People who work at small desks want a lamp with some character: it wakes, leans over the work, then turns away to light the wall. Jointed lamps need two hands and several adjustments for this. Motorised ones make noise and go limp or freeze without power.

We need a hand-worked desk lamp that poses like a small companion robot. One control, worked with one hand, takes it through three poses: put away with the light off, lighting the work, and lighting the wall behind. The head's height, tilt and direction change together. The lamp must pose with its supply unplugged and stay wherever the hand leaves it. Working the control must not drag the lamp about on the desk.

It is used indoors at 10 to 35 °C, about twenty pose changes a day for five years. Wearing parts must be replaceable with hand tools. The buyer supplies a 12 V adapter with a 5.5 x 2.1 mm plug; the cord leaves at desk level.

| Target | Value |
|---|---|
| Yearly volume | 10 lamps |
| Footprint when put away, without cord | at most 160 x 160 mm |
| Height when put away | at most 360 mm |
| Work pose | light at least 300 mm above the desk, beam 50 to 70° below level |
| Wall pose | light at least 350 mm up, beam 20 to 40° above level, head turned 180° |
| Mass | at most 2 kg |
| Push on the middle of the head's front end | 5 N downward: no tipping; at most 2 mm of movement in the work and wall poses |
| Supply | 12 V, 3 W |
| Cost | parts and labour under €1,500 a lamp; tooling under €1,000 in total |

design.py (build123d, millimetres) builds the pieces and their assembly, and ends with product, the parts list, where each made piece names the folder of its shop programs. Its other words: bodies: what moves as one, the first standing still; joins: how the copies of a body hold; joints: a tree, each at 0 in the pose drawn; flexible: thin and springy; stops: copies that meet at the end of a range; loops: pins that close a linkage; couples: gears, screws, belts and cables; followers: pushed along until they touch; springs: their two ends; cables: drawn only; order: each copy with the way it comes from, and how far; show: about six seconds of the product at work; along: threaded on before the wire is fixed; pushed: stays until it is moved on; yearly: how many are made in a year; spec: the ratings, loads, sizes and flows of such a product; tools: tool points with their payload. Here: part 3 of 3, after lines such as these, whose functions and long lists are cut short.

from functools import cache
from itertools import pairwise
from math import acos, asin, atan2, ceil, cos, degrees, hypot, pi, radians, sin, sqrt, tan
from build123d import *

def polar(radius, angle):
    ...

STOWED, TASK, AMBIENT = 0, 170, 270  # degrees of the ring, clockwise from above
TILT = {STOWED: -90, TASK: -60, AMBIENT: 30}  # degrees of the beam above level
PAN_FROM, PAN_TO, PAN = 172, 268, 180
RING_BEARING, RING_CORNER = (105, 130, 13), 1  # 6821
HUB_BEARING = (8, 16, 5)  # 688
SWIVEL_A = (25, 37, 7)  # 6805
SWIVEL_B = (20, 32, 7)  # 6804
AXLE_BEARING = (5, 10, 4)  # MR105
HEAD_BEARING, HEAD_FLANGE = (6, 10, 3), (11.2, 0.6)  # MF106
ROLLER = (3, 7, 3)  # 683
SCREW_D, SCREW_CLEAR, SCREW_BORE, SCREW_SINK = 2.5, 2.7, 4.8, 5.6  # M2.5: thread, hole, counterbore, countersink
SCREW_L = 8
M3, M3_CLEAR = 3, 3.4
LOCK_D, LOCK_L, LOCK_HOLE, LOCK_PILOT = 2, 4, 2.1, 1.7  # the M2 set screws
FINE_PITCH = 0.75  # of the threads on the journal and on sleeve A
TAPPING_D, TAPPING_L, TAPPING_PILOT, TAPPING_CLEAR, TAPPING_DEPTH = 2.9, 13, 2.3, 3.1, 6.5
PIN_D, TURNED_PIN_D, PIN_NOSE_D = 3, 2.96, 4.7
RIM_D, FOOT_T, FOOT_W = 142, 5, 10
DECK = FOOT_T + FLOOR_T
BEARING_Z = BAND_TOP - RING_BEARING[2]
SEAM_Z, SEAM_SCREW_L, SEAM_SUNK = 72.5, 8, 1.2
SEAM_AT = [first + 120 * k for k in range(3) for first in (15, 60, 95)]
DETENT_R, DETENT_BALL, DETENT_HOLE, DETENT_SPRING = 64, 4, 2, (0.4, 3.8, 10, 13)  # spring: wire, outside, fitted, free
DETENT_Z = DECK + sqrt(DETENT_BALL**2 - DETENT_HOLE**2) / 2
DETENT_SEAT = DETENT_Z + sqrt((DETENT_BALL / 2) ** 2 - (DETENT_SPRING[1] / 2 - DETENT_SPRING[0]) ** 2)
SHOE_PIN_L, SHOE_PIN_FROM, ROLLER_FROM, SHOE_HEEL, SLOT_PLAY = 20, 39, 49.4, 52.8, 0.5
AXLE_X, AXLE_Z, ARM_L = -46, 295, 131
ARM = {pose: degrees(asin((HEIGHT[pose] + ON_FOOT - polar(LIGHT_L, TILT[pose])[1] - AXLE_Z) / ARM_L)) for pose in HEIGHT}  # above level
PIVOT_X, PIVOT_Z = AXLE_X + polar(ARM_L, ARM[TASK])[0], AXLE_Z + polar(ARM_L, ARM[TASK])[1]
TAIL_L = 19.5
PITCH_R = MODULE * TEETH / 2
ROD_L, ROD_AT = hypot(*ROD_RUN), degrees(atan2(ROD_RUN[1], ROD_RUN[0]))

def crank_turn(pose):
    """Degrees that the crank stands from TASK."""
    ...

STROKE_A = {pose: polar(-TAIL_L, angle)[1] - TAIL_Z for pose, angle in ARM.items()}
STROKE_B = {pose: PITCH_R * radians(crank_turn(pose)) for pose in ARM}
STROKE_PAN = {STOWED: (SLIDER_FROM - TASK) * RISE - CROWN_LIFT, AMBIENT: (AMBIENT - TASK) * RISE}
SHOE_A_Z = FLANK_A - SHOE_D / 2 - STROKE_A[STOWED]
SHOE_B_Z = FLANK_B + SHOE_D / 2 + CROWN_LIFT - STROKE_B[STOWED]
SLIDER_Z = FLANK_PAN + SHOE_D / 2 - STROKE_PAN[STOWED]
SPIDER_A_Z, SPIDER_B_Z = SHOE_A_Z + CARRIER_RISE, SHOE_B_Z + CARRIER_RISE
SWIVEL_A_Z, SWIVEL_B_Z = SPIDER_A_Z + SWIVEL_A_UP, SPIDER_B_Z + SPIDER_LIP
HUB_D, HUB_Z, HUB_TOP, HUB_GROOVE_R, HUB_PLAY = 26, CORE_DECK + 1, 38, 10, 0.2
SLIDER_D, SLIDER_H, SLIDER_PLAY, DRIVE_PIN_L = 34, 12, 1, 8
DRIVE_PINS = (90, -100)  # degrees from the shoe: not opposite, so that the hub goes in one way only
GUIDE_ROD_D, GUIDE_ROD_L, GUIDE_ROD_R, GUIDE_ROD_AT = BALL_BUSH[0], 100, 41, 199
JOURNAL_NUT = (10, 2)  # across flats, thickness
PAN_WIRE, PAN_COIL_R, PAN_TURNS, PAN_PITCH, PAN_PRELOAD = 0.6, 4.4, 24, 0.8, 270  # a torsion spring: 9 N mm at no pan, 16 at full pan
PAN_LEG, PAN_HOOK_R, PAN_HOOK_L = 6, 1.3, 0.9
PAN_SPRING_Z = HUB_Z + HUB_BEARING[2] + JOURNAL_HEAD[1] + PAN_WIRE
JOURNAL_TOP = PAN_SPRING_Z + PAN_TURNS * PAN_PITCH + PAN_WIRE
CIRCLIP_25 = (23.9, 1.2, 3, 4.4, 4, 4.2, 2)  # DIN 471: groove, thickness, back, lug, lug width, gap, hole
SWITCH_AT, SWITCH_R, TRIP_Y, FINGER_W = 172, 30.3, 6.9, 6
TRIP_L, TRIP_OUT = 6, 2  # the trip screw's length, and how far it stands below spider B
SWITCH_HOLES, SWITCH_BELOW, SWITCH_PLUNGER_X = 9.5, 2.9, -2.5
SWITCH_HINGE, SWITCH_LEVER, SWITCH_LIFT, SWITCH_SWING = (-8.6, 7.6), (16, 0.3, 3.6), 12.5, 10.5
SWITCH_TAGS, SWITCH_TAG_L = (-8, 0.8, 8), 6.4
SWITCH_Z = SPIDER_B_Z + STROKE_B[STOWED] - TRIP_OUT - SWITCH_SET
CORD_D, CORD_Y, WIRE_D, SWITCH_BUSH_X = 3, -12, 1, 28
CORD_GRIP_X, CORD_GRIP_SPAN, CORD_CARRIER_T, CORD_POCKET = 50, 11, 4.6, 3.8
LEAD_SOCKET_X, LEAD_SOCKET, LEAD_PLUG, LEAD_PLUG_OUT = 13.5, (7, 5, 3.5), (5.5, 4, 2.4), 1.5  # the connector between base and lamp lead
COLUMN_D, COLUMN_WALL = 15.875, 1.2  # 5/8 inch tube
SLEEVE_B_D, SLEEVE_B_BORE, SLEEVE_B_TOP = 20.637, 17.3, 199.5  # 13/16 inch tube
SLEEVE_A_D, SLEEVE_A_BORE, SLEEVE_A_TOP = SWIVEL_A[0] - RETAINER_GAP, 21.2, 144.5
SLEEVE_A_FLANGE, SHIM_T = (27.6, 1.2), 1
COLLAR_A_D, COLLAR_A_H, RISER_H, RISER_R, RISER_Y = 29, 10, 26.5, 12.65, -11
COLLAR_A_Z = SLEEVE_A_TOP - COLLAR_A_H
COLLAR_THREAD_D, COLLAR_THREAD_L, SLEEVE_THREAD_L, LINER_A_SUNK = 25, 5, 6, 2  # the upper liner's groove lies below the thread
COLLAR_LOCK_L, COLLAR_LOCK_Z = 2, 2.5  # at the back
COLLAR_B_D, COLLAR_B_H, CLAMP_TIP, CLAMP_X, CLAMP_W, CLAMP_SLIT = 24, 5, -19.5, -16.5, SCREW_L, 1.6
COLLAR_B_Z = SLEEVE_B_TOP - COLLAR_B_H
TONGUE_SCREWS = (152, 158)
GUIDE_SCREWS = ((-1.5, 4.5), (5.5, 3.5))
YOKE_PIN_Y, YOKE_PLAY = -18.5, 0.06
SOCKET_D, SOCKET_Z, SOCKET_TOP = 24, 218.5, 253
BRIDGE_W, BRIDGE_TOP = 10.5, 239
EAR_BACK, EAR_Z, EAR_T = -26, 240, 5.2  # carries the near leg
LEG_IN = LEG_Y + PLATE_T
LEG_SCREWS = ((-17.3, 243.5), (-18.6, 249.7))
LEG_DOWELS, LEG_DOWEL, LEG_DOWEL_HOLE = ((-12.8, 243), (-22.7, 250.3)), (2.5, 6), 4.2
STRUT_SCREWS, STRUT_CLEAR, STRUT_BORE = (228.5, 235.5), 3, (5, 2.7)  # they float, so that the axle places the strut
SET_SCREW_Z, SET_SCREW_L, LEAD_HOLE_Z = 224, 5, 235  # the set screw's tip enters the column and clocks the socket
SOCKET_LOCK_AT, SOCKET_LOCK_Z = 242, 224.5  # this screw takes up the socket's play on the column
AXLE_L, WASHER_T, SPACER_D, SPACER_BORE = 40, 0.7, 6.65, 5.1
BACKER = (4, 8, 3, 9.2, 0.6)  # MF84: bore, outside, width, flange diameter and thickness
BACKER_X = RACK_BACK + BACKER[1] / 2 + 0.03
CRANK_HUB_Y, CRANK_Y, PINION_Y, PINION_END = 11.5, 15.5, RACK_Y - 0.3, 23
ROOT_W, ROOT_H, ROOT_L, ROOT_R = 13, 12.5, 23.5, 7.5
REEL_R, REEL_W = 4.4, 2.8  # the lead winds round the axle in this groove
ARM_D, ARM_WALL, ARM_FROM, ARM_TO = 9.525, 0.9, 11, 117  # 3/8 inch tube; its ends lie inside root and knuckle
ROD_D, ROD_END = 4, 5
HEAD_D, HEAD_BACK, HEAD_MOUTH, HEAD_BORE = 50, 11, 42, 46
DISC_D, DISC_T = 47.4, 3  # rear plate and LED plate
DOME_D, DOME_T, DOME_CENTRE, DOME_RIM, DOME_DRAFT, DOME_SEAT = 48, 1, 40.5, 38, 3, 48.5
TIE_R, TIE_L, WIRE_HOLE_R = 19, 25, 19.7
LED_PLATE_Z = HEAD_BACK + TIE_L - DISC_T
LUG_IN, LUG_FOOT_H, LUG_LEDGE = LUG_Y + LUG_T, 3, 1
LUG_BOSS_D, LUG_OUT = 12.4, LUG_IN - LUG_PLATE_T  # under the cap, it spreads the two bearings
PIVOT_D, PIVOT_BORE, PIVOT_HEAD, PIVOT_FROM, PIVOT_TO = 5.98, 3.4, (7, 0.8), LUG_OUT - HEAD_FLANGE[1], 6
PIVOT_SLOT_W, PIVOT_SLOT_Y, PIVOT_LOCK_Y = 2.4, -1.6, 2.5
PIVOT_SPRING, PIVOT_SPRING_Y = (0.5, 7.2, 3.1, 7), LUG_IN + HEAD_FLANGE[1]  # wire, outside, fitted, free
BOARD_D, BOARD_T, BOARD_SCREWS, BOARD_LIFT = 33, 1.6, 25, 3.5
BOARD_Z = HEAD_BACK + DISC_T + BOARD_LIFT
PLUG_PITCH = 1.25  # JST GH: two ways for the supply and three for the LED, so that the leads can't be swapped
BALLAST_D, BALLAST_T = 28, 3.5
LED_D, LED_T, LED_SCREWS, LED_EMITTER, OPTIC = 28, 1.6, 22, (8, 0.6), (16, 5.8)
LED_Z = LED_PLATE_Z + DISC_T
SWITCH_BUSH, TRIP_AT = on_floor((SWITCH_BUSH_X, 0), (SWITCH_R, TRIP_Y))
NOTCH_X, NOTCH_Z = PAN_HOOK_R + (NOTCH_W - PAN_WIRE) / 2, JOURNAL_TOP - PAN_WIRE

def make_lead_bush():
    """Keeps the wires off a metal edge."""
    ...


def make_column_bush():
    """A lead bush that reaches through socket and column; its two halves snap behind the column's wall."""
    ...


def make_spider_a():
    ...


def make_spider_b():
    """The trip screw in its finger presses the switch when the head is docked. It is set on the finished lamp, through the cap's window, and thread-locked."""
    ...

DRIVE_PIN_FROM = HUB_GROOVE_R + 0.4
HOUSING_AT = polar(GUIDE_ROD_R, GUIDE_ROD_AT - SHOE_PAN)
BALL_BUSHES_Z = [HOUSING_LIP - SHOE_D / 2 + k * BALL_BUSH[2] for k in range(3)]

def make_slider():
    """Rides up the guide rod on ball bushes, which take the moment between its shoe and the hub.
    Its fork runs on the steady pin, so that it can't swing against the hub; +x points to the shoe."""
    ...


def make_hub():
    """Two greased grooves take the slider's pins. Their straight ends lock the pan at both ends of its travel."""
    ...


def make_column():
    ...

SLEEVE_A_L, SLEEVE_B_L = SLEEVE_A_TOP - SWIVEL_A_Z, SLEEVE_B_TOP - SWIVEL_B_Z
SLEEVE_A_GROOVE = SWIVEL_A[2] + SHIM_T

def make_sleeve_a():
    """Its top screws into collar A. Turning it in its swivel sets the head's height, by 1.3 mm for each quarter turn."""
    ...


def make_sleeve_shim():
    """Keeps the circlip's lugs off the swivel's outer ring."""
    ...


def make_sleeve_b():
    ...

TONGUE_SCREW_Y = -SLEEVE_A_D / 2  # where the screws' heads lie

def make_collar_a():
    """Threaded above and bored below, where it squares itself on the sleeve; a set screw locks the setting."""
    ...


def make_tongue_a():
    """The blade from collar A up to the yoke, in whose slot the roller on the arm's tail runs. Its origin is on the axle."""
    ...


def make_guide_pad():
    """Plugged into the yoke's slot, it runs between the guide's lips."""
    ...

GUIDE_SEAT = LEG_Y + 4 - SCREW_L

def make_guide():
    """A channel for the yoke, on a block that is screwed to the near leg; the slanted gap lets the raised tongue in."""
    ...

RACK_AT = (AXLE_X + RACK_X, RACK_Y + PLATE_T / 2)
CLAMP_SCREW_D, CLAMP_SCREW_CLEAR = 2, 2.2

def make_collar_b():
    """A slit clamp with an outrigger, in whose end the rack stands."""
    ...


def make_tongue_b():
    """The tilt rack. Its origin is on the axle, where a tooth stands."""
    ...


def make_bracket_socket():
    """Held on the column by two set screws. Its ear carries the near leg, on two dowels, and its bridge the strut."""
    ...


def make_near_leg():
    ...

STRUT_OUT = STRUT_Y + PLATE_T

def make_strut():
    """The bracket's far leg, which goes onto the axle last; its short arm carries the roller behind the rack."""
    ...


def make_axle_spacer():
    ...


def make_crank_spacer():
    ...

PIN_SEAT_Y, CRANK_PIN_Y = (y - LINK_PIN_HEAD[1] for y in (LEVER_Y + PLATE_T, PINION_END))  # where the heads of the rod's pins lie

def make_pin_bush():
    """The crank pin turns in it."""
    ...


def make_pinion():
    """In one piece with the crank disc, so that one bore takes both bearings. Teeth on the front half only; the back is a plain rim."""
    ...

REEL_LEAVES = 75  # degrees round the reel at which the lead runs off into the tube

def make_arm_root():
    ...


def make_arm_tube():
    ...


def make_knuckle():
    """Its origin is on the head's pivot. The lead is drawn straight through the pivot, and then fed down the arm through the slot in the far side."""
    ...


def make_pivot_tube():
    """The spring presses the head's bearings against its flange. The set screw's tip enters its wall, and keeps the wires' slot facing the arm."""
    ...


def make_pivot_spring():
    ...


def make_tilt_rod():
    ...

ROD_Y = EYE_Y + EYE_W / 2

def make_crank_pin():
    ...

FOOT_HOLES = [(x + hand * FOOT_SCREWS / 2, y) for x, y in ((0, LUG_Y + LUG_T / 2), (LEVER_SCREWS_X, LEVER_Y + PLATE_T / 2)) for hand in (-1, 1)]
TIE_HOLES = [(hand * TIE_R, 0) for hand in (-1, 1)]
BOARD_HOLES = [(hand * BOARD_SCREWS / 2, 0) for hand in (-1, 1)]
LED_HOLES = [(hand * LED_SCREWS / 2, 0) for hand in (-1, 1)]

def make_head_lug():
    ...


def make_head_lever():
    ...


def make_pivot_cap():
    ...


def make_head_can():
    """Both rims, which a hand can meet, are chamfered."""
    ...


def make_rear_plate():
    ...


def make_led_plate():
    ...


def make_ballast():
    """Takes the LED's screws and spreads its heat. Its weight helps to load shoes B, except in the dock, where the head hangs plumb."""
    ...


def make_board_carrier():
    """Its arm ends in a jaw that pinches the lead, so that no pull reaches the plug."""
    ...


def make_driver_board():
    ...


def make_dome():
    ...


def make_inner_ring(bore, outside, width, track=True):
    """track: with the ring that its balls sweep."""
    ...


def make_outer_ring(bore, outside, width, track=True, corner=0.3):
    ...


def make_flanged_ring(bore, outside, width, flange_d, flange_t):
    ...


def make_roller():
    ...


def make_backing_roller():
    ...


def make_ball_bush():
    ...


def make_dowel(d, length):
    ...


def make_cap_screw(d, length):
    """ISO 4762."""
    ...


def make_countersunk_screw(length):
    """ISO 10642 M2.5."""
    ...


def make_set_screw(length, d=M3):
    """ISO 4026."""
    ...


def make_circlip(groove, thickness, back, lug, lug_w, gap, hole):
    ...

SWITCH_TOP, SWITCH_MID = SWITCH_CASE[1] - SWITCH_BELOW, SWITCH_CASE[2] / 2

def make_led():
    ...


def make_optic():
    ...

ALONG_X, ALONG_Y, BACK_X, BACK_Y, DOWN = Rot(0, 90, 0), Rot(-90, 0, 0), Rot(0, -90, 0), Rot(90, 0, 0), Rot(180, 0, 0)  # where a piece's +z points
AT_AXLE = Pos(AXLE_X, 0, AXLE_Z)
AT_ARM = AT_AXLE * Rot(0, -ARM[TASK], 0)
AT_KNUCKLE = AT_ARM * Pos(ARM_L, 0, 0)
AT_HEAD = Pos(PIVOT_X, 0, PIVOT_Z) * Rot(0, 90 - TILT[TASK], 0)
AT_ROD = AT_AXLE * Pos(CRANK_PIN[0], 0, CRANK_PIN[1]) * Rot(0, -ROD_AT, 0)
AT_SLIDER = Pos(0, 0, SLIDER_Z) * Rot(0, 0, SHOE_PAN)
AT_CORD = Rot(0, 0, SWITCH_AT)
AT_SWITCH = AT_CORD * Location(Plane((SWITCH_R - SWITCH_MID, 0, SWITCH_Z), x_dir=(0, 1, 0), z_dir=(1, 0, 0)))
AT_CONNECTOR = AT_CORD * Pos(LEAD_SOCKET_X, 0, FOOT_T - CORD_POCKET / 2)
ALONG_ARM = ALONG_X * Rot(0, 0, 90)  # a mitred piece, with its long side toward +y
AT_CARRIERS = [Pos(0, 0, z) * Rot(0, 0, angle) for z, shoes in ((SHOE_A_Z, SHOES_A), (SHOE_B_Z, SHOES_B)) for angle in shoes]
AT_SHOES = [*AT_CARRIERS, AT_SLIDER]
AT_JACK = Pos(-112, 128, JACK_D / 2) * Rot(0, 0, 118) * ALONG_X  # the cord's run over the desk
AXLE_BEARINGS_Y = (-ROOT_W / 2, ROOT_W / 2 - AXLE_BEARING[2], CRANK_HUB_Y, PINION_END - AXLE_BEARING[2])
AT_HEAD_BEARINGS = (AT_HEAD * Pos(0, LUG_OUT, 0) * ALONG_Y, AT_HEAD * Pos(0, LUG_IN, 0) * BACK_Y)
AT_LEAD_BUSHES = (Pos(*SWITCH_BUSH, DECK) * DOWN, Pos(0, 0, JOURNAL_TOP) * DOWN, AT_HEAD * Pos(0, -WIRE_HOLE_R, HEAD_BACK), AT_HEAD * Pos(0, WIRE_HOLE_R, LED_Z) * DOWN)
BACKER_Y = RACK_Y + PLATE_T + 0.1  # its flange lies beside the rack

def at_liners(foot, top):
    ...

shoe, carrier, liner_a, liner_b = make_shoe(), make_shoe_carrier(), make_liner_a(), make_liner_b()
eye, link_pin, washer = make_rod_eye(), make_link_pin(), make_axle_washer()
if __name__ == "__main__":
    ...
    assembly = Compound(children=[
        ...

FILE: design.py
        *[place * Pos(SHOE_PIN_FROM, 0, 0) * ALONG_X * make_dowel(PIN_D, SHOE_PIN_L) for place in AT_SHOES],  # Shoe pin
        *[place * Pos(ROLLER_FROM, 0, 0) * ALONG_X * make_roller() for place in AT_CARRIERS],  # Guide roller
        *[place * carrier for place in AT_CARRIERS],  # Shoe carrier
        Pos(0, 0, SPIDER_A_Z) * make_spider_a(),  # Spider A-1
        Pos(0, 0, SPIDER_B_Z) * make_spider_b(),  # Spider B-1
        Pos(*TRIP_AT, SPIDER_B_Z - TRIP_OUT + TRIP_L) * make_set_screw(TRIP_L),  # Trip screw-1
        AT_SLIDER * make_slider(),  # Slider-1
        *[AT_SLIDER * Pos(*HOUSING_AT, z) * make_ball_bush() for z in BALL_BUSHES_Z],  # Ball bush
        *[AT_SLIDER * Rot(0, 0, angle) * Pos(DRIVE_PIN_FROM, 0, 0) * ALONG_X * make_dowel(PIN_D, DRIVE_PIN_L) for angle in DRIVE_PINS],  # Drive pin

        Location() * make_hub(),  # Hub-1
        Pos(0, 0, HUB_Z) * make_inner_ring(*HUB_BEARING, track=False),  # Hub bearing inner ring-1
        Pos(0, 0, HUB_Z) * make_outer_ring(*HUB_BEARING, track=False),  # Hub bearing outer ring-1
        Location() * make_column(),  # Column-1
        Pos(0, 0, SWIVEL_A_Z) * make_sleeve_a(),  # Sleeve A-1
        *[place * liner_a for place in at_liners(SWIVEL_A_Z - SLEEVE_A_FLANGE[1], SLEEVE_A_TOP - LINER_A_SUNK)],  # Liner A
        Pos(0, 0, SWIVEL_A_Z) * make_inner_ring(*SWIVEL_A, track=False),  # Swivel A inner ring-1
        Pos(0, 0, SWIVEL_A_Z) * make_outer_ring(*SWIVEL_A, track=False),  # Swivel A outer ring-1
        Pos(0, 0, SWIVEL_A_Z + SWIVEL_A[2]) * make_sleeve_shim(),  # Sleeve shim-1
        Pos(0, 0, SWIVEL_A_Z + SLEEVE_A_GROOVE) * make_circlip(*CIRCLIP_25),  # Sleeve circlip-1
        Pos(0, 0, SWIVEL_B_Z) * make_sleeve_b(),  # Sleeve B-1
        *[place * liner_b for place in at_liners(SWIVEL_B_Z, SLEEVE_B_TOP)],  # Liner B
        Pos(0, 0, SWIVEL_B_Z) * make_inner_ring(*SWIVEL_B, track=False),  # Swivel B inner ring-1
        Pos(0, 0, SWIVEL_B_Z) * make_outer_ring(*SWIVEL_B, track=False),  # Swivel B outer ring-1
        Pos(0, 0, COLLAR_A_Z) * make_collar_a(),  # Collar A-1
        Pos(-SLEEVE_A_D / 2 - COLLAR_LOCK_L, 0, COLLAR_A_Z + COLLAR_LOCK_Z) * BACK_X * make_set_screw(COLLAR_LOCK_L, LOCK_D),  # Collar lock screw-1
        AT_AXLE * make_tongue_a(),  # Tongue A-1
        *[Pos(0, TONGUE_SCREW_Y, z) * ALONG_Y * make_countersunk_screw(6) for z in TONGUE_SCREWS],  # Short countersunk screw
        AT_AXLE * make_guide_pad(),  # Guide pad-1
        Pos(0, 0, COLLAR_B_Z) * make_collar_b(),  # Collar B-1

        Pos(CLAMP_X, -CLAMP_W / 2, COLLAR_B_Z + COLLAR_B_H / 2) * BACK_Y * make_cap_screw(CLAMP_SCREW_D, SCREW_L),  # Clamp screw-1
        AT_AXLE * make_tongue_b(),  # Tongue B-1
        Pos(*RACK_AT, COLLAR_B_Z) * DOWN * make_countersunk_screw(10),  # Countersunk screw-1

        Location() * make_bracket_socket(),  # Bracket socket-1
        Pos(-SOCKET_D / 2 + 0.2, 0, SET_SCREW_Z) * BACK_X * make_set_screw(SET_SCREW_L),  # Socket set screw-1
        Rot(0, 0, SOCKET_LOCK_AT) * Pos(COLUMN_D / 2 + LOCK_L, 0, SOCKET_LOCK_Z) * ALONG_X * make_set_screw(LOCK_L, LOCK_D),  # Socket lock screw-1
        Pos(-SOCKET_D / 2, 0, LEAD_HOLE_Z) * ALONG_X * make_column_bush(),  # Column bush-1
        *[Pos(x, LEG_IN - LEG_DOWEL[1] / 2, z) * ALONG_Y * make_dowel(*LEG_DOWEL) for x, z in LEG_DOWELS],  # Leg dowel
        AT_AXLE * make_near_leg(),  # Near leg-1
        *[Pos(x, LEG_IN + EAR_T, z) * ALONG_Y * make_cap_screw(SCREW_D, SCREW_L) for x, z in LEG_SCREWS],  # Cap screw
        AT_AXLE * make_strut(),  # Strut-1
        *[Pos(-BRIDGE_W / 2, STRUT_OUT - STRUT_BORE[1], z) * ALONG_Y * make_cap_screw(SCREW_D, SCREW_L) for z in STRUT_SCREWS],  # Cap screw
        AT_AXLE * Pos(BACKER_X, BACKER_Y + BACKER[4] - BACKER[2], 0) * ALONG_Y * make_dowel(BACKER[0], 8),  # Backing dowel-1
        AT_AXLE * Pos(BACKER_X, BACKER_Y, 0) * BACK_Y * make_backing_roller(),  # Backing roller-1
        AT_AXLE * make_guide(),  # Guide-1
        *[AT_AXLE * Pos(x, GUIDE_SEAT, z) * BACK_Y * make_cap_screw(SCREW_D, SCREW_L) for x, z in GUIDE_SCREWS],  # Cap screw
        AT_AXLE * Pos(0, STRUT_OUT, 0) * BACK_Y * make_dowel(AXLE_BEARING[0], AXLE_L),  # Axle-1
        *[AT_AXLE * Pos(0, y + AXLE_BEARING[2], 0) * ALONG_Y * make_axle_spacer() for y in AXLE_BEARINGS_Y[:2]],  # Axle spacer
        AT_AXLE * Pos(0, CRANK_HUB_Y + AXLE_BEARING[2], 0) * ALONG_Y * make_crank_spacer(),  # Crank spacer-1
        *[AT_AXLE * Pos(0, y, 0) * ALONG_Y * washer for y in (-ROOT_W / 2 - WASHER_T, PINION_END)],  # Axle washer
        *[AT_AXLE * Pos(0, y, 0) * ALONG_Y * make_inner_ring(*AXLE_BEARING) for y in AXLE_BEARINGS_Y],  # Axle bearing inner ring
        *[AT_AXLE * Pos(0, y, 0) * ALONG_Y * make_outer_ring(*AXLE_BEARING) for y in AXLE_BEARINGS_Y],  # Axle bearing outer ring
        AT_AXLE * make_pinion(),  # Pinion-1
        AT_ROD * Pos(0, CRANK_Y, 0) * ALONG_Y * make_pin_bush(),  # Pin bush-1

        AT_ARM * make_arm_root(),  # Arm root-1
        AT_ARM * Pos(-TAIL_L, YOKE_PIN_Y, 0) * ALONG_Y * make_roller(),  # Yoke roller-1
        AT_ARM * Pos(ARM_FROM, 0, 0) * ALONG_ARM * make_arm_tube(),  # Arm tube-1
        AT_KNUCKLE * make_knuckle(),  # Knuckle-1
        AT_KNUCKLE * Pos(0, PIVOT_FROM, 0) * ALONG_Y * make_pivot_tube(),  # Pivot tube-1
        AT_KNUCKLE * Pos(0, PIVOT_LOCK_Y, PIVOT_BORE / 2 + 0.3 + LOCK_L) * make_set_screw(LOCK_L, LOCK_D),  # Pivot lock screw-1
        AT_KNUCKLE * Pos(0, PIVOT_SPRING_Y, 0) * ALONG_Y * make_pivot_spring(),  # Pivot spring-1
        *[place * Pos(0, 0, -HEAD_FLANGE[1]) * make_inner_ring(*HEAD_BEARING) for place in AT_HEAD_BEARINGS],  # Head bearing inner ring
        *[place * make_flanged_ring(*HEAD_BEARING, *HEAD_FLANGE) for place in AT_HEAD_BEARINGS],  # Head bearing outer ring
        AT_ROD * Pos(ROD_END, ROD_Y, 0) * ALONG_ARM * make_tilt_rod(),  # Tilt rod-1
        *[AT_ROD * Pos(x, 0, 0) * Rot(0, turn, 0) * eye for x, turn in ((0, 0), (ROD_L, 180))],  # Rod eye
        AT_ROD * Pos(0, CRANK_PIN_Y, 0) * BACK_Y * make_crank_pin(),  # Crank pin-1
        AT_ROD * Pos(ROD_L, PIN_SEAT_Y, 0) * BACK_Y * link_pin,  # Link pin
        AT_ARM * Pos(-TAIL_L, YOKE_PIN_Y, 0) * ALONG_Y * link_pin,  # Link pin

        AT_HEAD * make_head_lug(),  # Head lug-1
        AT_HEAD * make_head_lever(),  # Head lever-1
        AT_HEAD * make_pivot_cap(),  # Pivot cap-1
        AT_HEAD * Pos(0, 0, HEAD_BACK) * make_rear_plate(),  # Rear plate-1
        *[AT_HEAD * Pos(x, y, HEAD_BACK + DISC_T) * make_cap_screw(SCREW_D, SCREW_L) for x, y in FOOT_HOLES],  # Cap screw
        AT_HEAD * Pos(0, 0, HEAD_BACK + DISC_T) * make_board_carrier(),  # Board carrier-1
        AT_HEAD * Pos(0, 0, BOARD_Z) * make_driver_board(),  # Driver board-1
        *[AT_HEAD * Pos(x, y, BOARD_Z + BOARD_T) * make_cap_screw(SCREW_D, SCREW_L) for x, y in BOARD_HOLES],  # Cap screw
        AT_HEAD * make_head_can(),  # Head can-1
        AT_HEAD * Pos(0, 0, LED_PLATE_Z) * make_led_plate(),  # LED plate-1
        AT_HEAD * Pos(0, 0, LED_PLATE_Z - BALLAST_T) * make_ballast(),  # Ballast-1
        AT_HEAD * Pos(0, 0, LED_Z) * make_led(),  # LED-1
        *[AT_HEAD * Pos(x, y, LED_Z + LED_T) * make_cap_screw(SCREW_D, SCREW_L) for x, y in LED_HOLES],  # Cap screw
        AT_HEAD * Pos(0, 0, LED_Z + LED_T) * make_optic(),  # Optic-1
        *[AT_HEAD * Pos(x, y, HEAD_BACK) * DOWN * make_countersunk_screw(TIE_L) for x, y in TIE_HOLES],  # Tie screw
        AT_HEAD * make_dome(),  # Dome-1
        *[place * make_lead_bush() for place in AT_LEAD_BUSHES],  # Lead bush
    ])


def copies(piece, *numbers):
    return [f"{piece}-{n}" for n in numbers]


def one(*pieces):
    return [f"{piece}-1" for piece in pieces]


def joined(how, seat, others):
    return [[other, seat, how] for other in others]


def point(place, *at):
    return list((place * Pos(*at)).position)


def way(place, *along):
    return [b - a for a, b in zip(point(place, 0, 0, 0), point(place, *along))]


def via(body, place, at, along):
    return [body, point(place, *at), way(place, *along)]


def twin_run(hand):
    """One of the lead's two wires, which run side by side from the connector, up the column, round the axle, along the arm and through the pivot to the driver board.
    Behind the near leg they hang in a loop with 14 mm to spare, of which the stowed arm winds on 7."""
    a = hand * BESIDE
    (x, z), (dx, dz) = polar(REEL, REEL_LEAVES), polar(1, REEL_LEAVES - 90)
    return [via("frame", AT_CONNECTOR, (-LEAD_PLUG_OUT, -a, 0), (-1, 0, 0)), via("frame", AT_CORD, (3, -a, LOW_WIRE_Z), (-1, 0, 0)),
            via("frame", AT_CORD, (-0.8, -a, FOOT_T + 1), UP), via("frame", AT_CORD, (0, -a, JOURNAL_TOP), UP),
            via("column", WORLD, (3, a, SOCKET_Z), UP), via("column", WORLD, (-COLUMN_D / 4, a, LEAD_HOLE_Z), (-1, 0, 0)),
            via("column", WORLD, (-SOCKET_D / 2 - 1, a, LEAD_HOLE_Z), (-1, 0, 0)),
            via("column", AT_AXLE, (19, a + 8.5, -59), (-0.7, 0.6, 0.35)), via("column", AT_AXLE, (10, a + 13, -46), (-0.3, 0, 1)),
            via("column", AT_AXLE, (8, a + 8, -28), (-0.2, -0.45, 0.9)),
            via("column", AT_AXLE, (-1, a, -9.5), (-0.55, 0, 0.83)), via("column", AT_AXLE, (-REEL, a, 0), UP),
            via("arm", AT_ARM, (x, a, z), (dx, 0, dz)), via("arm", AT_ARM, (ROOT_L + 6, a, 0), (1, 0, 0)), via("arm", AT_KNUCKLE, (-20, 0, a), (1, 0, 0)),
            via("arm", AT_KNUCKLE, (-4, 0.3, a), (1, 0, 0)), via("arm", AT_KNUCKLE, (0, -4, a), NEAR), via("arm", AT_KNUCKLE, (0, PIVOT_FROM + 0.5, a), NEAR),
            via("head", AT_HEAD, (a, PIVOT_FROM - 2.6, 3.5), UP), via("head", AT_HEAD, (a, -WIRE_HOLE_R - 0.5, HEAD_BACK - 1), (0, 0.2, 1)),
            via("head", AT_HEAD, (a, -WIRE_HOLE_R, HEAD_BACK + DISC_T), UP), via("head", AT_HEAD, (a, -WIRE_HOLE_R, BOARD_Z), UP),
            via("head", AT_HEAD, (a, -BOARD_D / 2 + 1.5, PLUG_Z), FAR)]


def put(what, side_of, travel):
    return {"put": [what] if isinstance(what, str) else what, "from": list(side_of), "travel": travel}


def group(name, first, *steps):
    return {"group": name, "steps": [{"put": [first]}, *steps]}


def made(names, material, finish, **more):
    return {name: {"folder": name.lower().replace(" ", "_"), "material": material, "finish": finish, **more} for name in names}


def fine_thread(male, d, start, end):
    return [{"male": male, "d": d, "pitch": FINE_PITCH, "from": [0, 0, start], "to": [0, 0, end]}]


def rings(name, bought, grams):
    return {f"{name} {ring} ring": {"bought": bought, "material": "bearing steel", "finish": "steel", "grams": grams * share} for ring, share in (("inner", 0.4), ("outer", 0.6))}


def both_rings(name, n=1):
    return [f"{name} inner ring-{n}", f"{name} outer ring-{n}"]


def follower_parts(*numbers):
    return [copy for piece in ("Shoe", "Shoe pin", "Guide roller", "Shoe carrier", "Tapping screw") for copy in copies(piece, *numbers)]


def shoe_steps(n, *pieces):
    return [put(f"{piece}-{n}", way(AT_SHOES[n - 1], 1, 0, 0), 25) for piece in pieces]


def hooked_in(n, reach):
    """A carrier goes down the core and then outward, through its slot and into its groove."""
    return [group(f"follower {n}", f"Shoe carrier-{n}", *shoe_steps(n, "Shoe pin", "Guide roller", "Shoe")),
            {"put": [f"@follower {n}"], "path": [way(AT_SHOES[n - 1], -reach, 0, 0), [0, 0, 210]]}]


def hinge(name, on, moves, at, axis, span=None, **more):
    return {"name": name, "type": "hinge", "on": on, "moves": moves, "at": list(at), "axis": list(axis), **({"range": span} if span else {}), **more}


def slide(name, on, moves, at, span):
    return {"name": name, "type": "slide", "on": on, "moves": moves, "at": list(at), "axis": list(UP), "range": span}


def with_play(values, play):
    """A follower's range: its stroke, and what the grooves' play adds at each end."""
    return [min(values) - play, max(values) + play]


UP, BELOW, NEAR, FAR, INWARD = (0, 0, 1), (0, 0, -1), (0, -1, 0), (0, 1, 0), (-1, 0, 0)
BEAM, BEHIND = way(AT_HEAD, 0, 0, 1), way(AT_HEAD, 0, 0, -1)
LIGHT, GREY, PALE, DARK = "#b9bbbb plastic", "#63676a plastic", "#63676a anodised aluminium", "#3f4244 anodised aluminium"
ALUMINIUM = "aluminium 6061-T6"
SWITCH, CONNECTOR = "subminiature microswitch with lever, 20 x 10, 5 A, solder", "wire-to-wire connector, 2-way, 1.25 mm pitch, keyed, crimp, 1 A"
WORLD = Location()
TAG_Y = -SWITCH_BELOW - SWITCH_TAG_L + 0.5
COM_Y, _, NC_Y = SWITCH_TAGS
CORD_Z, JACKET_END, REEL = FOOT_T - CORD_D / 2 + 0.1, SWITCH_BUSH_X + 4, REEL_R + WIRE_D / 2 + 0.1
LOW_WIRE_Z, BESIDE = FOOT_T - CORD_POCKET + WIRE_D / 2 + 0.1, WIRE_D / 2 + 0.05
PLUG_Z = BOARD_Z + BOARD_T + 2
RANGE_A, RANGE_B, RANGE_PAN = (with_play(stroke.values(), 0.15) for stroke in (STROKE_A, STROKE_B, STROKE_PAN))
LIGHT_ON = 15  # degrees of the ring from the dock, by which the switch has closed

product = {
    "name": "Cam-driven desk lamp",
    "yearly": 10,
    "pieces": {
        **made(["Core", "Top cap"], "PLA", LIGHT),
        **made(["Band A", "Band B"], "PLA", GREY),
        **made(["Cord carrier", "Switch post", "Board carrier"], "PA12", LIGHT),
        **made(["Shoe", "Shoe carrier", "Slider", "Hub", "Guide pad", "Pinion", "Arm root", "Knuckle", "Rod eye", "Pivot cap"], "PA12", GREY),
        **made(["Guide", "Lead bush", "Column bush"], "PA12", "#3f4244 plastic"),
        **made(["Foot ring", "Dock insert"], "rubber", "#b9bbbb rubber"),
        **made(["Floor plate", "Column", "Sleeve B", "Collar B", "Tongue B", "Bracket socket", "Near leg", "Strut",
                "Arm tube", "Head lug", "Head lever", "Head can", "Rear plate"], ALUMINIUM, DARK),
        **made(["Sleeve A"], ALUMINIUM, DARK, threads=fine_thread(True, COLLAR_THREAD_D, SLEEVE_A_L, SLEEVE_A_L - SLEEVE_THREAD_L)),
        **made(["Collar A"], ALUMINIUM, PALE, threads=fine_thread(False, COLLAR_THREAD_D, COLLAR_A_H - COLLAR_THREAD_L, COLLAR_A_H)),
        **made(["Tongue A"], ALUMINIUM, PALE),
        **made(["Spider A", "Spider B", "LED plate"], ALUMINIUM, "aluminium"),
        **made(["Liner A", "Liner B"], "acetal (POM)", "black plastic"),
        **made(["Journal", "Cap liner", "Axle spacer", "Crank spacer", "Pin bush", "Axle washer", "Sleeve shim", "Ballast"], "brass C360", "brass"),
        **made(["Pivot tube", "Link pin", "Crank pin", "Tilt rod", "Steady pin"], "stainless steel 303", "stainless steel"),
        **made(["Detent spring", "Pivot spring"], "spring steel", "steel"),
        **made(["Pan spring"], "spring steel", "steel", flexible=True),
        **made(["Driver board"], "FR4", "green"),
        **made(["Dome"], "PC", "clear"),
        **rings("Ring bearing", "thin section bearing 6821, 105 x 130 x 13, radial, 19 kN", 330),
        **rings("Hub bearing", "BEARING 688", 4),
        **rings("Swivel A", "BEARING 6805", 22),
        **rings("Swivel B", "BEARING 6804", 18),
        **rings("Axle bearing", "miniature ball bearing MR105, 5 x 10 x 4", 1.3),
        **rings("Head bearing", "flanged miniature ball bearing MF106, 6 x 10 x 3", 0.8),
        "Guide roller": {"bought": "BEARING 683"},
        "Yoke roller": {"bought": "BEARING 683"},
        "Backing roller": {"bought": "flanged miniature ball bearing MF84, 4 x 8 x 3", "material": "bearing steel", "finish": "blackened steel", "grams": 0.6},
        "Stop pin": {"bought": "ISO2338 3x8"},
        "Drive pin": {"bought": "ISO2338 3x8"},
        "Shoe pin": {"bought": "ISO2338 3x20"},  # h8, so that the roller slips on
        "Axle": {"bought": "ISO2338 5x40"},  # h8, so that the bearings slip on
        "Leg dowel": {"bought": "ISO2338 2.5x6"},
        "Backing dowel": {"bought": "ISO2338 4x8"},
        "Guide rod": {"bought": "linear shaft 5 h6 x 100, hardened and ground", "material": "bearing steel", "finish": "ground steel", "grams": 15.4},
        "Ball bush": {"bought": "linear ball bush 5 x 10 x 15, standard, 167 N", "material": "bearing steel", "finish": "ground steel", "grams": 4},
        "Detent ball": {"bought": "BALL 4"},
        "Insert": {"bought": "INSERT M3x4"},
        "Base screw": {"bought": "ISO4762 M3x8", "finish": "blackened steel"},
        "Cap screw": {"bought": "ISO4762 M2.5x8", "finish": "blackened steel"},
        "Clamp screw": {"bought": "ISO4762 M2x8", "finish": "blackened steel"},
        "Short countersunk screw": {"bought": "ISO10642 M2.5x6", "finish": "blackened steel"},
        "Countersunk screw": {"bought": "ISO10642 M2.5x10", "finish": "blackened steel"},
        "Tie screw": {"bought": "ISO10642 M2.5x25", "finish": "blackened steel"},
        "Socket set screw": {"bought": "ISO4026 M3x5", "finish": "blackened steel"},
        "Socket lock screw": {"bought": "ISO4026 M2x4", "finish": "blackened steel"},
        "Collar lock screw": {"bought": "ISO4026 M2x2", "finish": "blackened steel"},
        "Pivot lock screw": {"bought": "socket set screw M2 x 4, which cuts its own thread in the print", "material": "steel", "finish": "blackened steel", "grams": 0.07,
                             "threads": [{"male": True, "d": LOCK_D, "pitch": -0.4, "from": [0, 0, 0], "to": [0, 0, -LOCK_L]}]},
        "Trip screw": {"bought": "ISO4026 M3x6", "finish": "blackened steel"},
        "Seam screw": {"bought": "socket set screw M3 x 8, which cuts its own thread in the print", "material": "steel", "finish": "blackened steel", "grams": 0.3,
                       "threads": [{"male": True, "d": M3, "pitch": -0.5, "from": [0, 0, 0], "to": [0, 0, -SEAM_SCREW_L]}]},
        "Tapping screw": {"bought": f"TAPPING {TAPPING_D}x{TAPPING_L}"},
        "Switch screw": {"bought": "TAPPING 2.2x13"},
        "Journal nut": {"bought": "thin panel nut M8x0.75, hexagon 10, 2 thick, brass", "material": "brass", "finish": "nickel-plated", "grams": 0.6,
                        "threads": fine_thread(False, HUB_BEARING[0], 0, JOURNAL_NUT[1])},
        "Sleeve circlip": {"bought": "shaft circlip DIN 471 25 x 1.2, groove 23.9 x 1.3", "material": "spring steel", "finish": "blackened spring steel", "flexible": True, "grams": 1.9},
        "Switch case": {"bought": SWITCH, "material": "pbt", "finish": "black plastic", "grams": 1.3},
        "Switch lever": {"bought": SWITCH, "material": "stainless steel 301", "finish": "stainless steel", "grams": 0.15},
        "Switch terminals": {"bought": SWITCH, "material": "brass", "finish": "silver-plated", "grams": 0.28},
        "Lead socket": {"bought": CONNECTOR, "material": "PA6", "finish": "white plastic", "grams": 0.12},
        "Lead plug": {"bought": CONNECTOR, "material": "PA6", "finish": "white plastic", "grams": 0.08},
        "LED": {"bought": "COB LED module, warm white, 9 V 2.3 W, on a 28 mm aluminium board", "material": "aluminium", "finish": "white paint", "grams": 3},
        "Optic": {"bought": "LED lens 16 mm, 60 degrees", "material": "acrylic", "finish": "clear", "grams": 1},
        "DC socket": {"bought": "in-line DC socket 5.5 x 2.1, 12 V 2 A", "material": "PVC", "finish": "black plastic", "grams": 5},
    },
    "bodies": {
        "frame": one("Core"),
        "ring": [*one("Band A", "Band B", "Ring bearing outer ring", "Detent spring"), *copies("Seam screw", *range(1, len(SEAM_AT) + 1))],
        "ball": one("Detent ball"),
        "switch lever": one("Switch lever"),
        "spider A": [*one("Spider A", "Swivel A outer ring"), *follower_parts(1, 2)],
        "spider B": [*one("Spider B", "Swivel B outer ring", "Trip screw"), *follower_parts(3, 4, 5)],
        "slider": [*one("Slider"), "Shoe-6", "Shoe pin-6", *copies("Drive pin", 1, 2), *copies("Ball bush", 1, 2, 3)],
        "column": [*one("Column", "Hub", "Hub bearing outer ring", "Bracket socket", "Socket set screw", "Socket lock screw", "Column bush", "Near leg", "Strut"),
                   *one("Backing dowel", "Backing roller", "Guide", "Axle", "Crank spacer"), *copies("Cap screw", *range(1, 7)), *copies("Leg dowel", 1, 2),
                   *copies("Axle washer", 1, 2), *copies("Axle spacer", 1, 2), *copies("Axle bearing inner ring", 1, 2, 3, 4)],
        "sleeve A": [*one("Sleeve A", "Swivel A inner ring", "Sleeve shim", "Sleeve circlip", "Collar A", "Collar lock screw", "Tongue A", "Guide pad"),
                     *copies("Liner A", 1, 2), *copies("Short countersunk screw", 4, 5)],
        "sleeve B": [*one("Sleeve B", "Swivel B inner ring", "Collar B", "Clamp screw", "Tongue B", "Countersunk screw"), *copies("Liner B", 1, 2)],
        "crank": [*one("Pinion", "Pin bush"), *copies("Axle bearing outer ring", 3, 4)],
        "arm": [*one("Arm root", "Yoke roller", "Arm tube", "Knuckle", "Pivot tube", "Pivot spring", "Pivot lock screw"), "Link pin-2",
                *copies("Axle bearing outer ring", 1, 2), *copies("Head bearing inner ring", 1, 2)],
        "rod": [*one("Tilt rod", "Crank pin", "Link pin"), *copies("Rod eye", 1, 2)],
        "head": [*one("Head can", "Head lug", "Head lever", "Pivot cap", "Rear plate", "Board carrier", "Driver board", "LED plate", "Ballast", "LED", "Optic", "Dome"),
                 *copies("Cap screw", *range(7, 15)), *copies("Tie screw", 1, 2), *copies("Lead bush", 3, 4), *copies("Head bearing outer ring", 1, 2)],
    },
    "joins": [
        *joined("press", "Core-1", copies("Insert", *range(1, 8))),  # the inserts are knurled and melted in
        *joined("glue", "Floor plate-1", one("Foot ring", "Lead bush")),
        *joined("press", "Floor plate-1", copies("Stop pin", 1, 2)),
        *joined("glue", "Journal-1", copies("Lead bush", 2)),
        *joined("glue", "Top cap-1", one("Dock insert", "Cap liner")),
        *joined("glue", "Band A-1", one("Ring bearing outer ring")),
        *[join for n, holder in enumerate([*copies("Shoe carrier", 1, 2, 3, 4, 5), "Slider-1"], 1) for join in joined("glue", f"Shoe pin-{n}", [holder, f"Shoe-{n}"])],
        *joined("glue", "Slider-1", [*copies("Drive pin", 1, 2), *copies("Ball bush", 1, 2, 3)]),
        *joined("glue", "Spider A-1", one("Swivel A outer ring")),
        *joined("glue", "Spider B-1", one("Swivel B outer ring")),
        *joined("glue", "Hub-1", one("Column", "Hub bearing outer ring")),
        *joined("snap", "Sleeve A-1", copies("Liner A", 1, 2)),
        *joined("glue", "Tongue A-1", one("Guide pad")),
        *joined("snap", "Sleeve B-1", copies("Liner B", 1, 2)),
        *joined("glue", "Sleeve B-1", one("Swivel B inner ring")),
        *joined("clamp", "Sleeve B-1", one("Collar B")),
        *joined("snap", "Column-1", one("Column bush")),
        *joined("press", "Bracket socket-1", copies("Leg dowel", 1, 2)),
        *joined("press", "Backing dowel-1", one("Strut", "Backing roller")),
        *joined("press", "Near leg-1", one("Axle")),  # it only slips into the strut: with the strut unscrewed, pinion and arm come off
        *joined("glue", "Pinion-1", one("Pin bush")),
        *[[f"Axle bearing outer ring-{n}", seat, "glue"] for n, seat in enumerate(one("Arm root", "Arm root", "Pinion", "Pinion"), 1)],
        *joined("glue", "Arm root-1", ["Arm tube-1", "Link pin-2"]),
        *joined("glue", "Knuckle-1", one("Arm tube")),
        *joined("glue", "Rod eye-1", one("Tilt rod", "Crank pin")),
        *joined("glue", "Rod eye-2", one("Tilt rod", "Link pin")),
        *joined("glue", "Head lug-1", [*one("Pivot cap"), *copies("Head bearing outer ring", 1, 2)]),
        *joined("glue", "Rear plate-1", copies("Lead bush", 3)),
        *joined("glue", "LED plate-1", copies("Lead bush", 4)),
        *joined("glue", "LED-1", one("Optic")),
        *joined("glue", "Head can-1", one("Dome")),
    ],
    "joints": [
        # The ball only marks the three poses. What holds the arm, there and between them, is the shoes' friction on the dry flanks
        hinge("ring", "frame", "ring", (0, 0, BEARING_Z + RING_BEARING[2] / 2), BELOW, [STOWED - TASK, AMBIENT - TASK], holds_by=["Detent ball-1", "Floor plate-1"]),
        slide("detent", "ring", "ball", (DETENT_R, 0, DETENT_Z), [0, DECK + DETENT_BALL / 2 - DETENT_Z + 0.1]),
        slide("lift cam", "frame", "spider A", (0, 0, SHOE_A_Z), RANGE_A),
        slide("tilt cam", "frame", "spider B", (0, 0, SHOE_B_Z), RANGE_B),
        slide("pan cam", "frame", "slider", (*polar(GUIDE_ROD_R, GUIDE_ROD_AT), SLIDER_Z), RANGE_PAN),
        hinge("switch", "frame", "switch lever", point(AT_SWITCH, *SWITCH_HINGE, SWITCH_MID), way(AT_SWITCH, *BELOW), [0, SWITCH_SWING]),
        hinge("pan", "frame", "column", (0, 0, HUB_Z + HUB_BEARING[2] / 2), BELOW, [0, PAN]),
        slide("sleeve A", "column", "sleeve A", (0, 0, SLEEVE_A_TOP), RANGE_A),
        slide("sleeve B", "column", "sleeve B", (0, 0, SLEEVE_B_TOP), RANGE_B),
        hinge("lift", "column", "arm", (AXLE_X, 0, AXLE_Z), NEAR, with_play([angle - ARM[TASK] for angle in ARM.values()], 0.5)),
        hinge("crank", "column", "crank", (AXLE_X, PINION_Y, AXLE_Z), NEAR, with_play([crank_turn(pose) for pose in ARM], 0.5)),
        hinge("rod", "crank", "rod", point(AT_ROD, 0, PINION_Y, 0), NEAR),
        hinge("tilt", "arm", "head", (PIVOT_X, (LUG_OUT + LUG_IN) / 2, PIVOT_Z), NEAR, with_play([0, TILT[AMBIENT] - TILT[TASK]], 2)),  # from the arm; the rod uses 85 of these degrees, and from level the beam goes from -90 to 30
    ],
    "stops": [{"joint": "ring", "at": pose - TASK, "between": ["Band B-1", f"Stop pin-{n}"]} for n, pose in ((1, STOWED), (2, AMBIENT))],
    "followers": [
        # The grooves push both ways. Weights and the pan spring keep the shoes on their locking flanks; in the dock, shoes B may lie on either
        {"joint": "lift cam", "between": ["Shoe-1", "Band A-1"], "pushed": True},
        {"joint": "tilt cam", "between": ["Shoe-3", "Band B-1"], "pushed": True},
        {"joint": "pan cam", "between": ["Shoe-6", "Band B-1"], "pushed": True},
        {"joint": "pan", "between": ["Hub-1", "Drive pin-1"], "pushed": True},
        {"joint": "detent", "between": ["Detent ball-1", "Floor plate-1"], "toward": -1},
        {"joint": "switch", "between": ["Switch lever-1", "Trip screw-1"], "toward": -1},
    ],
    "loops": [
        {"between": ["sleeve A", "spider A"], "at": [0, 0, SWIVEL_A_Z + SWIVEL_A[2] / 2], "axis": list(UP)},
        {"between": ["sleeve B", "spider B"], "at": [0, 0, SWIVEL_B_Z + SWIVEL_B[2] / 2], "axis": list(UP)},
        {"between": ["sleeve A", "arm"], "type": "slot", "at": point(AT_ARM, -TAIL_L, YOKE_PIN_Y + ROLLER[2] / 2, 0), "axis": list(NEAR), "along": [1, 0, 0]},
        {"between": ["rod", "head"], "at": point(AT_ROD, ROD_L, PINION_Y, 0), "axis": list(NEAR)},
    ],
    "couples": [{"follows": "crank", "drive": "sleeve B", "ratio": degrees(1 / PITCH_R), "between": ["Pinion-1", "Tongue B-1"]}],
    "springs": [
        {"copy": "Detent spring-1", "from": ["ball", [DETENT_R, 0, DETENT_SEAT]], "to": ["ring", [DETENT_R, 0, DETENT_SEAT + DETENT_SPRING[2]]]},
        {"copy": "Pan spring-1", "from": ["column", [-PAN_LEG, -PAN_COIL_R, PAN_SPRING_Z]], "to": ["frame", [PAN_HOOK_R, PAN_HOOK_R + PAN_HOOK_L - PAN_COIL_R, NOTCH_Z]]},
    ],

    # One rail: 12 V, 0.25 A at the DC socket, from a 1 A plug-in adapter that has its own fuse and current limit.
    # The cord's red core ends on the switch's COM. NC and the cord's black core end in the lead socket, under the cord carrier.
    # The lead runs from its plug there to the driver board: red to J1.1 and black to J1.2. The light is on unless spider B is down in the dock.
    # J2, which has three ways to J1's two, gives the LED 240 mA: red on J2.3 and black on J2.1, with J2.2 empty. There are no motors, brakes or sensors.
    "cables": [
        {"d": CORD_D, "finish": "black rubber", "through": [
            via("frame", AT_JACK, (0, 0, 0), BELOW), via("frame", AT_CORD, (105, CORD_Y - 20, CORD_D / 2), (-1, 0.9, 0)),
            via("frame", AT_CORD, (72, CORD_Y, CORD_Z - 1), INWARD),
            via("frame", AT_CORD, (CORD_GRIP_X + 7, CORD_Y, CORD_Z), INWARD), via("frame", AT_CORD, (JACKET_END, CORD_Y, CORD_Z), INWARD)]},
        {"d": WIRE_D, "finish": "red plastic", "through": [
            via("frame", AT_CORD, (JACKET_END, CORD_Y + BESIDE, CORD_Z), INWARD), via("frame", AT_CORD, (SWITCH_BUSH_X, -4.5, LOW_WIRE_Z), FAR),
            via("frame", AT_CORD, (SWITCH_BUSH_X, -BESIDE, FOOT_T + 0.5), UP), via("frame", AT_CORD, (SWITCH_BUSH_X, -BESIDE, DECK + 1), UP),
            via("frame", AT_CORD, (SWITCH_R, COM_Y, SWITCH_Z + TAG_Y), UP)]},
        {"d": WIRE_D, "finish": "red plastic", "through": [
            via("frame", AT_CORD, (SWITCH_R, NC_Y, SWITCH_Z + TAG_Y), BELOW), via("frame", AT_CORD, (SWITCH_BUSH_X, BESIDE, DECK + 1), BELOW),
            via("frame", AT_CORD, (SWITCH_BUSH_X, BESIDE, FOOT_T + 0.8), BELOW), via("frame", AT_CORD, (SWITCH_BUSH_X - 3.5, BESIDE, LOW_WIRE_Z + 0.7), INWARD),
            via("frame", AT_CONNECTOR, (LEAD_SOCKET[0], BESIDE, 0), INWARD)]},
        {"d": WIRE_D, "finish": "black plastic", "through": [
            via("frame", AT_CORD, (JACKET_END, CORD_Y - BESIDE, CORD_Z), INWARD), via("frame", AT_CORD, (SWITCH_BUSH_X - 2, CORD_Y / 2, CORD_Z), FAR),
            via("frame", AT_CONNECTOR, (LEAD_SOCKET[0], -BESIDE, 0), INWARD)]},
        {"d": WIRE_D, "finish": "dark red plastic", "through": twin_run(-1)},
        {"d": WIRE_D, "finish": "black plastic", "through": twin_run(1)},
        *[{"d": WIRE_D, "finish": finish, "through": [
            via("head", AT_HEAD, (pin, BOARD_D / 2 - 1.5, PLUG_Z), FAR), via("head", AT_HEAD, (x, WIRE_HOLE_R, PLUG_Z + 5), UP),
            via("head", AT_HEAD, (x, WIRE_HOLE_R, LED_Z + 1), UP),
            via("head", AT_HEAD, (2 * x, WIRE_HOLE_R - 3.5, LED_Z + 4.5), NEAR), via("head", AT_HEAD, (3 * x, LED_D / 2 - 2.5, LED_Z + LED_T + 0.3), (0, -1, -0.7))]}
          for pin, x, finish in ((-PLUG_PITCH, -0.6, "red plastic"), (PLUG_PITCH, 0.6, "black plastic"))],
    ],
    "order": [
        {"put": ["Core-1"]},
        put(copies("Insert", 1, 2, 3), BELOW, 10), put(copies("Insert", 4, 5, 6, 7), UP, 10),
        put("Band B-1", BELOW, 80),
        group("upper band", "Band A-1", put(both_rings("Ring bearing"), UP, 20)), put("@upper band", UP, 70),
        *[put(f"Seam screw-{n}", (*polar(1, angle), 0), 15) for n, angle in enumerate(SEAM_AT, 1)],
        group("pan drive", "Slider-1", *[put(f"Ball bush-{n}", UP, 55) for n in (1, 2, 3)], *shoe_steps(6, "Shoe pin", "Shoe"),
              *[put(f"Drive pin-{n}", way(AT_SLIDER, *polar(1, angle), 0), 15) for n, angle in enumerate(DRIVE_PINS, 1)]),
        {"put": ["@pan drive"], "path": [way(AT_SLIDER, -16.5, 0, 0), [0, 0, 20], way(AT_SLIDER, -4.5, -3, 0), [0, 0, 120]]},
        put(one("Guide rod", "Steady pin"), BELOW, 130),
        *hooked_in(3, 22), *hooked_in(4, 22), *hooked_in(5, 22),
        # Once the journal's flat has entered the core, the column is turned clockwise by the spring's preload, and then dropped onto the drive pins
        group("column", "Journal-1", put(both_rings("Hub bearing"), BELOW, 20), put("Pan spring-1", UP, 25), put("Lead bush-2", UP, 10), put("Hub-1", UP, 35), put("Column-1", UP, 25)),
        put("@column", UP, 130),
        group("sleeve B", "Sleeve B-1", put("Liner B-1", BELOW, 15), put("Liner B-2", UP, 15), put(both_rings("Swivel B"), BELOW, 15),
              put("Spider B-1", BELOW, 15), put("Trip screw-1", UP, 15)),
        put("@sleeve B", UP, 200), put(copies("Tapping screw", 3, 4, 5), UP, 90),
        *hooked_in(1, 17), *hooked_in(2, 17),
        group("sleeve A", "Sleeve A-1", put("Liner A-1", BELOW, 15), put("Liner A-2", UP, 15), put(both_rings("Swivel A"), UP, 70), put("Sleeve shim-1", UP, 60),
              put("Sleeve circlip-1", UP, 60), put("Spider A-1", UP, 70)),
        put("@sleeve A", UP, 170), put(copies("Tapping screw", 1, 2), UP, 60),
        group("cap", "Top cap-1", put("Cap liner-1", BELOW, 15), put("Dock insert-1", UP, 10)), put("@cap", UP, 130), put(copies("Base screw", 4, 5, 6, 7), UP, 20),
        group("tongue A", "Collar A-1", put("Tongue A-1", NEAR, 10), put(copies("Short countersunk screw", 4, 5), FAR, 30)), put("@tongue A", UP, 120),
        put("Collar lock screw-1", INWARD, 10),
        group("collar B", "Collar B-1", put("Clamp screw-1", NEAR, 15)), put("@collar B", UP, 60),
        group("leg", "Near leg-1", put("Axle-1", FAR, 10)),
        group("bracket", "Bracket socket-1", put(copies("Leg dowel", 1, 2), NEAR, 10), put("@leg", NEAR, 15), put(copies("Cap screw", 1, 2), FAR, 35)),
        put("@bracket", UP, 110), put(one("Socket set screw", "Column bush"), INWARD, 60), put("Socket lock screw-1", (*polar(1, SOCKET_LOCK_AT), 0), 10),
        group("arm", "Arm root-1", put(both_rings("Axle bearing", 1), NEAR, 15), put("Axle spacer-1", FAR, 12), put(both_rings("Axle bearing", 2), FAR, 10),
              put("Arm tube-1", way(AT_ARM, 1, 0, 0), 20), put("Knuckle-1", way(AT_ARM, 1, 0, 0), 50)),
        put("Axle washer-1", FAR, 45), put("@arm", FAR, 50), put("Axle spacer-2", FAR, 30),
        group("pinion", "Pinion-1", put("Pin bush-1", NEAR, 10), put(both_rings("Axle bearing", 3), FAR, 15), put("Crank spacer-1", FAR, 12), put(both_rings("Axle bearing", 4), FAR, 10)),
        put("@pinion", FAR, 25), put("Axle washer-2", FAR, 10),
        put("Tongue B-1", (1, 0, 0), 10), put("Countersunk screw-1", BELOW, 15),
        group("strut", "Strut-1", put("Backing dowel-1", FAR, 15), put("Backing roller-1", NEAR, 8)), put("@strut", FAR, 15), put(copies("Cap screw", 3, 4), FAR, 15),
        group("yoke roller", "Link pin-2", put("Yoke roller-1", FAR, 25)), put("@yoke roller", NEAR, 35),
        put("Guide pad-1", NEAR, 10), put("Guide-1", NEAR, 20), put(copies("Cap screw", 5, 6), NEAR, 25),
        group("light", "LED plate-1", put("Lead bush-4", BEAM, 10), put("Ballast-1", BEHIND, 15), put("LED-1", BEAM, 10), put(copies("Cap screw", 13, 14), BEAM, 15),
              put("Optic-1", BEAM, 10)),
        group("head", "Rear plate-1", put("Lead bush-3", BEHIND, 10), put(one("Head lug", "Head lever"), BEHIND, 15), put(copies("Cap screw", 7, 8, 9, 10), BEAM, 15),
              put(both_rings("Head bearing", 1), NEAR, 20), put(both_rings("Head bearing", 2), FAR, 10), put("Board carrier-1", BEAM, 10),
              put("Driver board-1", BEAM, 10), put(copies("Cap screw", 11, 12), BEAM, 15),
              put("Head can-1", BEAM, 20), put("@light", BEAM, 25), put(copies("Tie screw", 1, 2), BEHIND, 45), put("Dome-1", BEAM, 15)),
        put("Pivot spring-1", NEAR, 15), put("@head", BEAM, 40), put("Pivot tube-1", NEAR, 35), put("Pivot lock screw-1", way(AT_KNUCKLE, *UP), 10),
        put("Pivot cap-1", NEAR, 20),
        group("rod", "Tilt rod-1", put("Rod eye-1", way(AT_ROD, -1, 0, 0), 15), put("Rod eye-2", way(AT_ROD, 1, 0, 0), 15)), put("@rod", way(AT_ROD, *UP), 30),
        put(one("Crank pin", "Link pin"), FAR, 25),
        put("Detent spring-1", BELOW, 20), put("Detent ball-1", BELOW, 10),
        group("floor", "Floor plate-1", put(copies("Stop pin", 1, 2), UP, 15), put("Lead bush-1", UP, 10), put("Switch post-1", UP, 10),
              put(copies("Tapping screw", 6, 7), BELOW, 15),
              put(one("Switch case", "Switch lever", "Switch terminals"), way(AT_SWITCH, *BELOW), 15), put(copies("Switch screw", 1, 2), way(AT_SWITCH, *BELOW), 20)),
        put("@floor", BELOW, 45),
        put([*copies("Base screw", 1, 2, 3), "Journal nut-1"], BELOW, 15),
        group("cord", "Cord carrier-1", put(one("Lead socket", "Lead plug"), UP, 10)),
        put("DC socket-1", UP, 20), put("@cord", BELOW, 10), put(copies("Short countersunk screw", 1, 2, 3), BELOW, 10), put("Foot ring-1", BELOW, 10),
    ],
    "tools": [{"on": "Dome-1", "at": point(AT_HEAD, 0, 0, DOME_CENTRE + DOME_D / 2), "payload_kg": 0}],  # it carries only its light
    "show": [
        {"light": True, "seconds": 0.1},
        {"move": {"ring": STOWED - TASK}, "seconds": 1.5},
        {"light": False, "seconds": 0.3},
        {"move": {"ring": STOWED - TASK + LIGHT_ON}, "seconds": 0.2},
        {"light": True, "seconds": 0.1},
        {"move": {"ring": 0}, "seconds": 1.4},
        {"move": {"ring": AMBIENT - TASK}, "seconds": 1.5},
        {"move": {"ring": 0}, "seconds": 1.1},
    ],
    "spec": {
        "grams": 1460,
        "volts": 12,
        "watts": 3,
        "work": [{"drive": "ring", "by": "hand", "out": "pan", "travel": PAN}, {"drive": "ring", "by": "hand", "out": "lift", "travel": ARM[AMBIENT] - ARM[STOWED]}],
        "loads": [{"on": "Head can-1", "newtons": 5, "way": list(BELOW), "at": point(AT_HEAD, 0, 0, HEAD_MOUTH)}],
    },
}
